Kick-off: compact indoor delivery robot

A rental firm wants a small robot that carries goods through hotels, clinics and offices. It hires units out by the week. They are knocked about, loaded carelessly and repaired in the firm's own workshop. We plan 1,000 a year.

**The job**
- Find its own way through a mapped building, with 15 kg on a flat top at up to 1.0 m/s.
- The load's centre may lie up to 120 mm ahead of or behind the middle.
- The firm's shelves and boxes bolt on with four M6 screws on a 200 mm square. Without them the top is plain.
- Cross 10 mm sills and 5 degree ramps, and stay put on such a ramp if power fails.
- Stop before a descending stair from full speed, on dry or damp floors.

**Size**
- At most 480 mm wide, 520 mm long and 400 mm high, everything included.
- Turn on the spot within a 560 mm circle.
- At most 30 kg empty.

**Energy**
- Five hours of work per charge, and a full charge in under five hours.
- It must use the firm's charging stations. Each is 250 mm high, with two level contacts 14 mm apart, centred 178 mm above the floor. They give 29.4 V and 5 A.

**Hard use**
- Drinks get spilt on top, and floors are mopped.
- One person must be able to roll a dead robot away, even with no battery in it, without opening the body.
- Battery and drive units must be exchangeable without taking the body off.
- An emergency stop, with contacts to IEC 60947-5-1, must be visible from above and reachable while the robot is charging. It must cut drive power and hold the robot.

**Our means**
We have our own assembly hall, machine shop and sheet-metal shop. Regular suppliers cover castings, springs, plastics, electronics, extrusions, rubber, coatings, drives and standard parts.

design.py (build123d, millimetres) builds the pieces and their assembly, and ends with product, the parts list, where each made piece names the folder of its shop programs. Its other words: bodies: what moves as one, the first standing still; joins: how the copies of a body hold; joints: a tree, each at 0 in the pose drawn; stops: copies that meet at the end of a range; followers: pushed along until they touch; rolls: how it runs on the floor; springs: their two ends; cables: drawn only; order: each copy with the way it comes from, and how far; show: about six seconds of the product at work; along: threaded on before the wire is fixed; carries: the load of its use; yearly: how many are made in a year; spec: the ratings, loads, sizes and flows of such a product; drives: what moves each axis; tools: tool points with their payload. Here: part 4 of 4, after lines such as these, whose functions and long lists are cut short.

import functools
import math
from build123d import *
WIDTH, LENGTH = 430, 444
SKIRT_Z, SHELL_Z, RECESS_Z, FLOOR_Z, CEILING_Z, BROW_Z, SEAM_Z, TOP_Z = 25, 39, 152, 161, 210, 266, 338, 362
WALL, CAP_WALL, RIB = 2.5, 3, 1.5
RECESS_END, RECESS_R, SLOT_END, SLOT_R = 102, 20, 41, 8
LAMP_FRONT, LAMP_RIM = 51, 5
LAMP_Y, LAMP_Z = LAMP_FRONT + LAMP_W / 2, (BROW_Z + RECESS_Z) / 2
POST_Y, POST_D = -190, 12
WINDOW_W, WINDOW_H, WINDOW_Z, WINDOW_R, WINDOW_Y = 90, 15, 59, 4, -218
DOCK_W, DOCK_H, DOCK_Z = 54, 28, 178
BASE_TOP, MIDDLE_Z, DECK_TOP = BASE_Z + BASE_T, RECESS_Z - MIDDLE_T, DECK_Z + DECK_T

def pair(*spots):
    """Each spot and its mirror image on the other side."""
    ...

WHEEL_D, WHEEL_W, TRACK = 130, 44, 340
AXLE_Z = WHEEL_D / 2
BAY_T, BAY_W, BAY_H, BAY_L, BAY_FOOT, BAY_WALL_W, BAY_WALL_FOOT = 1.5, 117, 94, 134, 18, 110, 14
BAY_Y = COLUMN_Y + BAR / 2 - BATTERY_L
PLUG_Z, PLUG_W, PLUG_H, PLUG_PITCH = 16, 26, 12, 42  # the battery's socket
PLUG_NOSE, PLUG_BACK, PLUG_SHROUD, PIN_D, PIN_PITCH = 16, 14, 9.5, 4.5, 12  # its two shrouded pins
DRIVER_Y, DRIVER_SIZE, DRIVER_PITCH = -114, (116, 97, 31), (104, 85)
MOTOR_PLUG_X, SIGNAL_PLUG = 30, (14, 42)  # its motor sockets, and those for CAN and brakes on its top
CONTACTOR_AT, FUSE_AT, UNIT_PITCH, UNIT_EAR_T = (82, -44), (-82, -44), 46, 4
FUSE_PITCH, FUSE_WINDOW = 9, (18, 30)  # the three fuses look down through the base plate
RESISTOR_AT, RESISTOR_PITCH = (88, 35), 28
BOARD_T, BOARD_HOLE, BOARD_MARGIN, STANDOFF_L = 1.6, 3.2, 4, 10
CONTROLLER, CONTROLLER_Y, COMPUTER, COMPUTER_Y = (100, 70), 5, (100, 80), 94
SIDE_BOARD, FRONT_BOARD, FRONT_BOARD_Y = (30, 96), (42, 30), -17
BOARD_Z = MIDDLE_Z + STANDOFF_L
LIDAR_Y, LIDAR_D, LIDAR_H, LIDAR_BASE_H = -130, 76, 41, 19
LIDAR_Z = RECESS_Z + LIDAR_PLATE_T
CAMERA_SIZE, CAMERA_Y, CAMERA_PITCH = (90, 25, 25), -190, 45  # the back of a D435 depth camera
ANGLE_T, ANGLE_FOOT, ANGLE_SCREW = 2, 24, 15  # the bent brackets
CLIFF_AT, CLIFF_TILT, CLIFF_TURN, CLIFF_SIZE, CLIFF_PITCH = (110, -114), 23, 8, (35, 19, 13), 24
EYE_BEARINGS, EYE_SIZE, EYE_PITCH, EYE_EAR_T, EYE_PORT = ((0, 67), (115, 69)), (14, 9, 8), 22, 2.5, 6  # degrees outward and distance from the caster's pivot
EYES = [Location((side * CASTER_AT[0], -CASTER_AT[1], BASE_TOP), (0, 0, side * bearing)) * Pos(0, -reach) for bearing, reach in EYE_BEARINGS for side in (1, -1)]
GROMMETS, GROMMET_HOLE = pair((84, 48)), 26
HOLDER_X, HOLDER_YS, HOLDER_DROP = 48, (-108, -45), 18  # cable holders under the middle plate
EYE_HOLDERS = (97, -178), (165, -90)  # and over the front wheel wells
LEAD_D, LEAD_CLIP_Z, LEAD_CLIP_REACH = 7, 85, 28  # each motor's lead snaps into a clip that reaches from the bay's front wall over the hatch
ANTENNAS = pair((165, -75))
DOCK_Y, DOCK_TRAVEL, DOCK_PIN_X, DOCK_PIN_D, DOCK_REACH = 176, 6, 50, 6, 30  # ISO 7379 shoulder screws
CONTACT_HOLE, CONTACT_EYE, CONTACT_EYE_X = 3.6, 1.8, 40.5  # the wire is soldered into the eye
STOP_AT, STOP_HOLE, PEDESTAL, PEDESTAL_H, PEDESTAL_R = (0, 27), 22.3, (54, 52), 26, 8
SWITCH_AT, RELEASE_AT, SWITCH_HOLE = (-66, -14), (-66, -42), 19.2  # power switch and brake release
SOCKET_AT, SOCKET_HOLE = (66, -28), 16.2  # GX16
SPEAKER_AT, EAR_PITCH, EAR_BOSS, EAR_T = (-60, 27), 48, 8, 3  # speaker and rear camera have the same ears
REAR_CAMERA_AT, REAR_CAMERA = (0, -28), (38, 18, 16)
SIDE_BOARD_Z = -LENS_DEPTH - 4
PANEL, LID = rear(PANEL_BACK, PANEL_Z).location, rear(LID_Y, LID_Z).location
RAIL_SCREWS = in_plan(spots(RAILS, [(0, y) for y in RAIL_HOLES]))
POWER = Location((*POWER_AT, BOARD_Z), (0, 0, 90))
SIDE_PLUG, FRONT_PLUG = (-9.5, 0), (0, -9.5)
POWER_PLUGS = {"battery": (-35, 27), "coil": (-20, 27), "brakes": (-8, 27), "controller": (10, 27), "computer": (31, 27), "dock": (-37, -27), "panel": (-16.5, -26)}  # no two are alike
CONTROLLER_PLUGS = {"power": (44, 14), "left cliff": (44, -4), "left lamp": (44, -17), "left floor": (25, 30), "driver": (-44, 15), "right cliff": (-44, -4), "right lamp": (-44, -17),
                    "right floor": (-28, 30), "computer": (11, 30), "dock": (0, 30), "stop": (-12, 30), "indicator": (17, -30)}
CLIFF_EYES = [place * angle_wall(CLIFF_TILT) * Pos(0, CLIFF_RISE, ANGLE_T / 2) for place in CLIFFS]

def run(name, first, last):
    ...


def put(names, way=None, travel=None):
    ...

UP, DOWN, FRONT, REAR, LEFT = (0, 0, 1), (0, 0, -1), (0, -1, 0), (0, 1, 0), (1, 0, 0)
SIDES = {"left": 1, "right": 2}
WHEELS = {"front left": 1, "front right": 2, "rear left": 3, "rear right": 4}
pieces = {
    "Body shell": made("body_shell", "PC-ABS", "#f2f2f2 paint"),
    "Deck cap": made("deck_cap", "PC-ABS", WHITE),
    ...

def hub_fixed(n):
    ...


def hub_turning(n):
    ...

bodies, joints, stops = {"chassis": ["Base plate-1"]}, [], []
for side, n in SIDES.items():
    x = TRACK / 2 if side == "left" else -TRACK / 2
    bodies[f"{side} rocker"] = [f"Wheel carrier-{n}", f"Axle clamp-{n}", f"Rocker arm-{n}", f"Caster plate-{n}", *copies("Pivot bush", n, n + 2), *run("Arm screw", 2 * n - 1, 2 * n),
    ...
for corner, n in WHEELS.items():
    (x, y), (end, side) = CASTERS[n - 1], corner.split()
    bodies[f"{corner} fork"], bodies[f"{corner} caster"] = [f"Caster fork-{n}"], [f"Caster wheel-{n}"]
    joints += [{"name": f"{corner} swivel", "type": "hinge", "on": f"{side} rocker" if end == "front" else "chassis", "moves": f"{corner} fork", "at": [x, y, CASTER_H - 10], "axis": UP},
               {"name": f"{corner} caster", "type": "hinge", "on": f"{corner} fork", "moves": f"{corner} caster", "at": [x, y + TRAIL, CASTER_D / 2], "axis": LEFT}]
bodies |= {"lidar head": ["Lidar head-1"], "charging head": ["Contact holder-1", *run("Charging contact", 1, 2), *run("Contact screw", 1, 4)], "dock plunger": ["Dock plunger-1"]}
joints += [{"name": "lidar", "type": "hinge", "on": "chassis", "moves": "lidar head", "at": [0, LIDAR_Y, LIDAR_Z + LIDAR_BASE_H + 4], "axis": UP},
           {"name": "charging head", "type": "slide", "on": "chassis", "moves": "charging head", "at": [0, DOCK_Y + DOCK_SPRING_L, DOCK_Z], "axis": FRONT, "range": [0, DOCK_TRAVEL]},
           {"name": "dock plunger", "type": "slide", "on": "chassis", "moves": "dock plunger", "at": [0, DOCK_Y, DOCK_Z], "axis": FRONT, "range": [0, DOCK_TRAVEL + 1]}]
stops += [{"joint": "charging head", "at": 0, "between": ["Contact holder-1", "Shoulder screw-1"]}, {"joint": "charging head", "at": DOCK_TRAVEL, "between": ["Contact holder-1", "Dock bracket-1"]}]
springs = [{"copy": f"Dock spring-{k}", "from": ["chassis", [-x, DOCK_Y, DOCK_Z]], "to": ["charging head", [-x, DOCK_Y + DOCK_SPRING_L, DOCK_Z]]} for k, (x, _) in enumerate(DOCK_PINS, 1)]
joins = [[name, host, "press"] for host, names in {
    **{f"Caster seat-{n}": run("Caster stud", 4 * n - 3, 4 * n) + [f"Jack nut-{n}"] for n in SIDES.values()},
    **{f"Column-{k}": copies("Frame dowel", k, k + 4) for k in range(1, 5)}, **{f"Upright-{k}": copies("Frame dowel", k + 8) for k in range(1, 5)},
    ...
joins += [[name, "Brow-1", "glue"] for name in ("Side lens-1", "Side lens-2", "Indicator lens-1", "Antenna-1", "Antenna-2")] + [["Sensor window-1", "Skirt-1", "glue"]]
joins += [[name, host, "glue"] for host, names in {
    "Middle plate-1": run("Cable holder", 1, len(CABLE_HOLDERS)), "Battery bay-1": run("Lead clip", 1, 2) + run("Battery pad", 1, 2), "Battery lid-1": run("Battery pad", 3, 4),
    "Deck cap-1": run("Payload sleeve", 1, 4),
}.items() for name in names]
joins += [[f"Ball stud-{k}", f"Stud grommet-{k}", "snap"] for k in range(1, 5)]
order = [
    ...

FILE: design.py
    put(["@skirt"], DOWN, 80), put(run("Skirt screw", 1, 8), DOWN, 50),
    # The hub servos go in from below, as they do in service; each plug is fed through the splash wall first, then plugged in and its lead clipped through the hatch
    *(step for n in SIDES.values() for step in (put(hub_fixed(n) + hub_turning(n), DOWN, 140), put([f"Axle clamp-{n}"], DOWN, 80), put(run("Clamp screw", 4 * n - 3, 4 * n), DOWN, 90))),
    put(["Hatch cover-1"], DOWN, 40), put(run("Hatch screw", 1, 4), DOWN, 40),
    # Charging head and switch panel, which are plugged in from above while the body is open; then deck, cap and battery
    {"group": "contacts", "steps": [put(["Contact holder-1"]), put(run("Charging contact", 1, 2), REAR, 35), put(run("Contact screw", 1, 4), REAR, 40)]},
    {"group": "dock", "steps": [put(["Dock bracket-1"]), put(run("Dock standoff", 1, 2), REAR, 30), put(["Dock switch-1", "Dock plunger-1"], FRONT, 60), put(["Dock switch nut-1"], REAR, 35),
                                put(run("Dock spring", 1, 2), REAR, 40), put(["@contacts"], REAR, 40), put(run("Shoulder screw", 1, 2), REAR, 70)]},
    {"put": ["@dock"], "path": [[0, -17, 0], [0, 0, 200]]}, put(run("Bracket screw", 3, 4), UP, 210),
    {"group": "panel", "steps": [put(["Switch panel-1"]), put(["Stop button-1", "Power switch-1", "Release button-1", "Charging socket-1"], REAR, 80),
                                 put(["Stop contacts-1", "Power switch nut-1", "Release button nut-1", "Charging socket nut-1", "Speaker-1", "Rear camera-1"], FRONT, 50),
                                 put(run("Speaker screw", 1, 2) + run("Rear camera screw", 1, 2), FRONT, 50)]},
    put(["@panel"], REAR, 90), put(run("Cover screw", 1, 2), REAR, 60),
    {"group": "deck", "steps": [put(["Deck plate-1"]), put(run("Payload nut", 1, 4), DOWN, 15), put(run("Stud grommet", 1, 4), UP, 15), put(run("Deck rail", 1, 2), DOWN, 15), put(run("Rail screw", 1, len(RAIL_SCREWS)), UP, 20)]},
    put(["@deck"], UP, 60), put(run("Upright screw", 6, 10), UP, 30),
    {"group": "cap", "steps": [put(["Deck cap-1"]), put(run("Insert", 11, 14), DOWN, 60), put(run("Ball stud", 1, 4) + run("Payload sleeve", 1, 4), DOWN, 60)]},
    put(["@cap"], UP, 60), put(run("Cover screw", 3, 4), REAR, 60),
    {"group": "lid", "steps": [put(["Battery lid-1"]), put(run("Battery pad", 3, 4), FRONT, 15)]},
    put(["Battery-1"], REAR, 240), put(["@lid"], REAR, 40), put(run("Cover screw", 5, 6), REAR, 50),
]


def lead(d, colour, *way, ends_on="chassis", riding=2):
    """A cable along a line of corners, each rounded to 3.2 diameters. So many of its last marks ride on the body ends_on."""
    way = [Vector(corner) for corner in way]
    legs = [(b - a).normalized() for a, b in zip(way, way[1:])]
    marks = [(way[0], legs[0])]
    for corner, before, after in zip(way[1:], legs, legs[1:]):
        cut = 3.2 * d * math.tan(math.radians(before.get_angle(after)) / 2)
        marks += [(corner - before * cut, before), (corner + after * cut, after)]
    marks.append((way[-1], legs[-1]))
    return {"d": d, "finish": f"{colour} rubber", "through": [[ends_on if k >= len(marks) - riding else "chassis", [round(v, 2) for v in spot], [round(v, 3) for v in heading]] for k, (spot, heading) in enumerate(marks)]}


def twin(*way):
    """A red and a black wire side by side."""
    return [lead(1.3, colour, *(Vector(corner) + Vector(1, 1, 1) * shift for corner in way)) for colour, shift in (("red", 0.55), ("black", -0.55))]


def power_plug(name, level, dy=0):
    """Down into a socket of the power board."""
    x, y, z = (POWER * Pos(*POWER_PLUGS[name], BOARD_T + 6)).position
    return (x, y + dy, level), (x, y + dy, z)


def through(side, dx, dy, *levels):
    """Upright through the left or right grommet, so far from its middle."""
    x, y = GROMMETS[SIDES[side] - 1]
    return [(x + dx, y + dy, z) for z in levels]


def saddles(side, across, up=0):
    """Along the left or right cable holders under the middle plate, so far from their middle."""
    return [(HOLDER_X * (1 if side == "left" else -1) + across, y, SADDLE_Z + up) for y in (HOLDER_YS[0] - 22, HOLDER_YS[1] + 15)]


def controller_plug(name, level):
    """Down into a socket of the controller."""
    x, y = CONTROLLER_PLUGS[name]
    return (x, y + CONTROLLER_Y, level), (x, y + CONTROLLER_Y, BOARD_Z + BOARD_T + 5)


def port(side, y, out=14):
    """Into a port on the computer's left (1) or right (-1)."""
    return [(side * (COMPUTER[0] / 2 + dx), COMPUTER_Y + y, PORT_Z) for dx in (out, 0.5)]


def service_loop(start, level, y, spot, deep, dx=0):
    """From a socket up toward the deck, across to y, and from there to a unit on the switch panel: slack enough to draw the panel out by 130 and unplug it."""
    x, back, z = (PANEL * Pos(spot[0] - dx, spot[1], -deep)).position
    return start, (*start[:2], level), (x, y, level), (x, y, z), (x, back, z)


PORT_Z, SADDLE_Z, LOOP_Z = BOARD_Z + BOARD_T + 7, MIDDLE_Z - HOLDER_DROP, AXLE_Z + 53
TERMINAL_Y, TERMINAL_Z, SOCKET_Y, RISER_Y = DRIVER_Y + DRIVER_SIZE[1] / 2 + 8, BASE_TOP + PLUG_Z, BAY_Y - BAY_T - PLUG_BACK, BAY_Y - BAY_T - LEAD_CLIP_REACH
FEED_TAB, MOTOR_TAB, LOGIC_TAB, CHARGE_TAB = ((FUSE_AT[0] + dx, FUSE_AT[1] + k * FUSE_PITCH, BASE_TOP + 25) for dx, k in ((7, 0), (-7, -1), (-7, 0), (-7, 1)))
LOAD_TABS, COIL_TABS = ([(CONTACTOR_AT[0] + dx, CONTACTOR_AT[1] + dy, BASE_TOP + 39) for dy in (9, -9)] for dx in (-7, 7))
RESISTOR_TABS = [(RESISTOR_AT[0], RESISTOR_AT[1] + dy, BASE_TOP + 16) for dy in (-6, 6)]
BRAKE_SOCKET, CAN_SOCKET = ((x, DRIVER_Y + y, BASE_TOP + DRIVER_SIZE[2] + 6) for x, y in pair(SIGNAL_PLUG))
SPEAKER_SOCKET, CAMERA_SOCKET = ((x, COMPUTER_Y + y, BOARD_Z + BOARD_T + 6) for x, y in pair((20, COMPUTER[1] / 2 - 5)))


def onto(tab, level, dx=0):
    """Down onto a blade terminal or an upright socket."""
    return (tab[0] + dx, tab[1], level), (tab[0] + dx, *tab[1:])


def off(tab, level, dx=0):
    return onto(tab, level, dx)[::-1]


# Supply rails
#   Battery, 25.2 V (21 to 29.4), 30 A: pack > socket > the fuse holder's feed, in 4 mm2; each branch has its own fuse there
#   Motor rail, 25.2 V, 25 A peak: 30 A fuse > contactor > servo driver, in 4 mm2; its return goes straight to the socket
#   Logic rail, 25.2 V, 1.8 A: 3 A fuse > power board > power switch > both converters and the stop rail, in 1 mm2.
#     At a tenth of the charge, the controller of a stuck robot latches both converters off, until the power switch is cycled
#   Stop rail, 0.4 A: logic rail > stop button > contactor coil, brake coils and precharge, each behind a switch that the controller must hold on;
#     5 V logic gates drive the switches of contactor and brakes
#   12 V, 3 A converter, 1.9 A used: the computer, which feeds lidar and both cameras with 5 V through USB; the controller switches it off while the robot charges
#   5 V, 3 A converter, 0.8 A used: controller (3.3 V on the board), gate drivers, lamps, cliff and floor sensors
#   Charge, 29.4 V, 5 A: dock contacts or rear socket > a diode and a bleeder each > 7.5 A fuse > battery, in 1 mm2
#   The frame carries no current and floats against the battery
# Consumers
#   Hub motors, their encoders and Hall sensors: one channel of the servo driver each, by the lead through the hollow axle; the driver does the service braking
#   Hub brakes, 170 mA each: power board > the driver's brake terminals > two cores of the motor's lead. The latching release button feeds them from the 3 A fuse,
#     to push the robot, and holds the contactor off meanwhile. With no pack or fuse, the jack screws lift the tyres instead
#   Servo driver: CAN from the controller. Computer: serial link to the controller; its fan runs from its own header
#   Stop button: one contact opens the stop rail, so the contactor drops and the brakes close at once; the other tells the controller. Power-off and a reset do the same
#   Contactor, coil 75 mA: it closes only after the 47 ohm resistor has charged the driver. The controller reads the motor rail through that resistor,
#     and keeps the brakes closed if the rail stays up with the coil off
#   Charging socket: its third pin, linked to minus in the charger's plug, holds the contactor off and tells the controller, through a suppressor, 4k7, clamps and a buffer
#   Switch panel: charging socket, power switch, release button and the stop rail's contact share one 12-way plug on the power board
#   Cliff sensors: a serial port of the controller each. Floor sensors: its analogue inputs. Dock switch: an input. Lamps: three low-side outputs
#   Lidar, both cameras, speaker and antennas: ports of the computer. The robot reverses only to dock, at 0.3 m/s, watched by the rear camera
cables = [
    # Battery to fuses, contactor and driver
    lead(4, "red", *((-PIN_PITCH / 2, y, z) for y, z in ((SOCKET_Y, TERMINAL_Z), (-20, TERMINAL_Z), (-20, 88))), *onto(FEED_TAB, 88)),
    lead(4, "red", *off(MOTOR_TAB, 100), *onto(LOAD_TABS[1], 100)),
    lead(4, "red", *off(LOAD_TABS[0], 92, -1.6), *((-PIN_PITCH / 2, y, z) for y, z in ((-38, 92), (-38, TERMINAL_Z), (TERMINAL_Y, TERMINAL_Z)))),
    lead(4, "black", *((PIN_PITCH / 2, y, TERMINAL_Z) for y in (SOCKET_Y, TERMINAL_Y))),
    lead(2.4, "red", *off(LOAD_TABS[0], 84, 1.8), (72, 8, 84), *onto(RESISTOR_TABS[0], 84)),
    # Up to the power board: charge, logic feed and return; contactor coil, precharge and brakes
    lead(2.4, "red", *off(CHARGE_TAB, 142), *through("left", -6, 5, 142, 186), *power_plug("battery", 186, -4)),
    lead(2.4, "red", *off(LOGIC_TAB, 138), *through("left", -7, 1, 138, 194), *power_plug("battery", 194, 4)),
    lead(2.4, "black", *((8, y, z) for y, z in ((SOCKET_Y, TERMINAL_Z + 1), (-10, TERMINAL_Z + 1), (-10, 134))), *through("left", -6, -3, 134, 190), *power_plug("battery", 190)),
    *(lead(1.8, "blue", *off(tab, level), *through("left", 6, dy, level, high), *power_plug("coil", high, pin))
      for tab, level, dy, high, pin in zip(COIL_TABS, (130, 134), (2, -2), (198, 202), (-2.5, 0))),
    lead(1.8, "orange", *off(RESISTOR_TABS[1], 206), *power_plug("coil", 206, 2.5)),
    lead(3, "blue", *off(BRAKE_SOCKET, 138), *through("left", -1, -6, 138, 211), *power_plug("brakes", 211)),
    # Power board to controller, computer, panel and dock contacts
    lead(4.5, "grey", *power_plug("controller", 218)[::-1], *controller_plug("power", 218)),
    lead(4, "black", *power_plug("computer", 196)[::-1], (80, 132, 196), (80, COMPUTER_Y, PORT_Z), port(1, 0)[1]),
    *(lead(d, colour, *service_loop(power_plug("panel", level, dy)[1], level, y, *unit_back)) for d, colour, dy, level, y, unit_back in (
        (4, "black", -10, 296, 70, (SOCKET_AT, 18 - WALL)), (4, "blue", -3, 288, 100, (RELEASE_AT, 34 - WALL)),
        (3.5, "black", 4, 282, 120, (SWITCH_AT, 34 - WALL)), (3.5, "yellow", 10, 262, 70, (STOP_AT, 38 - PEDESTAL_H, 8)))),
    *(lead(2.4, colour, *power_plug("dock", level, pin)[::-1], (142, 95 + pin, level), (142, 160, level), (x, 160, level), (x, 180, z), (x, DOCK_Y + DOCK_REACH + 2.2, z), (CONTACT_EYE_X, DOCK_Y + DOCK_REACH + 2.2, z), ends_on="charging head")
      for colour, pin, level, x, z in (("red", -2, 209, 70, DOCK_Z + 8), ("black", 2, 204, 74, DOCK_Z - 8))),
    # Controller to driver, computer, switches and indicator
    lead(3.5, "grey", *off(CAN_SOCKET, 134.5), *through("right", 5, 3, 134.5, 188), *controller_plug("driver", 188)),
    lead(3, "grey", *controller_plug("computer", 196)[::-1], (COMPUTER[0] / 2 + 14, COMPUTER_Y - 20, 196), *port(1, -20)),
    lead(3, "grey", *controller_plug("dock", 202)[::-1], (0, 140, 202), (0, 140, DOCK_Z), (0, DOCK_Y - ANGLE_T - 20, DOCK_Z)),
    lead(3, "yellow", *service_loop(controller_plug("stop", 330)[1], 330, 120, STOP_AT, 38 - PEDESTAL_H, -8)),
    *twin(*controller_plug("indicator", CEILING_Z + 4.2)[::-1], (17, POST_Y, CEILING_Z + 4.2), (0, -208, CEILING_Z + 4.2), (0, -208, BROW_Z + FRONT_BOARD_Y + FRONT_PLUG[1] - 3)),
    # Computer to lidar, cameras and speaker
    lead(3.5, "black", (0, LIDAR_Y, LIDAR_Z - 5), (0, LIDAR_Y, SADDLE_Z), *saddles("right", 2.2), *through("right", 1, -3, SADDLE_Z, 190), (-72, COMPUTER_Y, 190), *port(-1, 0, 22)),
    lead(4, "black", (-36, CAMERA_Y + 3, WINDOW_Z), (-36, -168, WINDOW_Z), (-HOLDER_X - 2.2, -168, SADDLE_Z), saddles("right", -2.2)[1], *through("right", -5, -3, SADDLE_Z, PORT_Z), *port(-1, -20, 36)),
    lead(3.5, "black", *service_loop(CAMERA_SOCKET, 315, 100, REAR_CAMERA_AT, REAR_CAMERA[2] - WALL + 3)),
    *twin(*service_loop(SPEAKER_SOCKET, 325, 60, SPEAKER_AT, 19)),
]
for (side, n), way, eye in zip(SIDES.items(), (1, -1), CLIFF_EYES):
    lamp_x, antenna_z = way * (WIDTH / 2 + SIDE_BOARD_Z + 1.6), CEILING_Z + WALL + 0.7
    cables += [
        # The motor's lead runs straight for 20 behind its plug, rises through its clip and falls in a loop, which takes the wheel's travel
        lead(LEAD_D, "black", *((way * MOTOR_PLUG_X, y, z) for y, z in ((TERMINAL_Y, TERMINAL_Z), (RISER_Y, TERMINAL_Z), (RISER_Y, LOOP_Z))),
             *((way * x, 0, z) for x, z in ((84, LOOP_Z), (84, AXLE_Z), (TRACK / 2 - 2, AXLE_Z))), ends_on=f"{side} rocker", riding=4),
        lead(3, "grey", *((eye * Pos(0, CLIFF_SIZE[1] / 2 + out, CLIFF_SIZE[2] / 2)).position for out in (3, 22)), *controller_plug(f"{side} cliff", 250)),
        *twin(*controller_plug(f"{side} lamp", 182)[::-1], (way * 170, SLOT_END + 4, LAMP_Z - 4), (lamp_x, SLOT_END + 4, LAMP_Z), (lamp_x, LAMP_FRONT + 6, LAMP_Z)),
        lead(1.4, "black", *((way * ANTENNAS[0][0], y, antenna_z) for y in (ANTENNAS[0][1] + 40, SLOT_END + 10)), (way * 60, COMPUTER_Y + 20, 228), *port(way, 20, 10)),
    ]
    # The floor sensors' leads rise beside the caster's sweep, and follow the cable holders to the grommet
    risers = ((4, 5, 198), (-5, -6, 176)) if side == "left" else ((1, -8, 198), (2, 8, 184))
    for sensor, (x, y), up, (dx, dy, top), pin in zip(EYES[n - 1::2], EYE_HOLDERS, (4.2, -4.2), risers, (-3 * way, 3 * way)):
        foot, level = sensor.position + Vector(0, 0, EYE_SIZE[2]), SADDLE_Z + up
        cables.append(lead(2, "grey", foot, (foot.X, foot.Y, level), (way * (x + 8), y, level), (way * HOLDER_X, y, level), saddles(side, 0, up)[1],
                           *through(side, dx, dy, level, top), *onto(controller_plug(f"{side} floor", top)[1], top, pin)))

TOP_SPEED = 1000
product = {
    "name": "Compact indoor delivery robot",
    "yearly": 1000,
    "pieces": pieces, "bodies": bodies, "joins": joins, "joints": joints, "stops": stops, "springs": springs, "order": order, "cables": cables,
    "followers": [{"joint": "dock plunger", "between": ["Dock plunger-1", "Contact holder-1"], "toward": -1}],
    # Without power the two brakes hold 92 N, against 36 N laden on a ramp of 5 degrees
    "drives": [*({"joint": f"{side} wheel", "by": [f"Hub stator-{n}", f"Hub magnets-{n}"], "rated": 2.5, "peak": 6, "speed": round(math.degrees(TOP_SPEED / AXLE_Z)), "brake": True} for side, n in SIDES.items()),
               {"joint": "lidar", "by": ["Lidar base-1", "Lidar head-1"], "rated": 0.005, "peak": 0.01, "speed": 3600}],
    "rolls": {"along": FRONT, "wheels": [[f"{side} wheel", f"Hub tyre-{n}"] for side, n in SIDES.items()] + [[f"{corner} caster", f"Caster wheel-{n}"] for corner, n in WHEELS.items()]},
    "tools": [{"on": "Deck cap-1", "at": [0, 0, TOP_Z], "payload_kg": 15}],
    "carries": [{"on": ["Deck cap-1"], "newtons": 150}],
    "show": [{"light": True, "move": {"lidar": 720}, "seconds": 1},
             {"move": {"roll": 500, "lidar": 2160}, "seconds": 2},
             {"move": {**{f"{corner} swivel": 180 for corner in WHEELS}, "lidar": 2880}, "seconds": 1},
             {"move": {"roll": 0, "lidar": 4320}, "seconds": 2},
             {"move": {"charging head": DOCK_TRAVEL}, "seconds": 0.5}],
    "spec": {"size": [WIDTH, None, TOP_Z], "grams": 25000, "volts": 24, "watts": 70, "run_hours": 5},
}
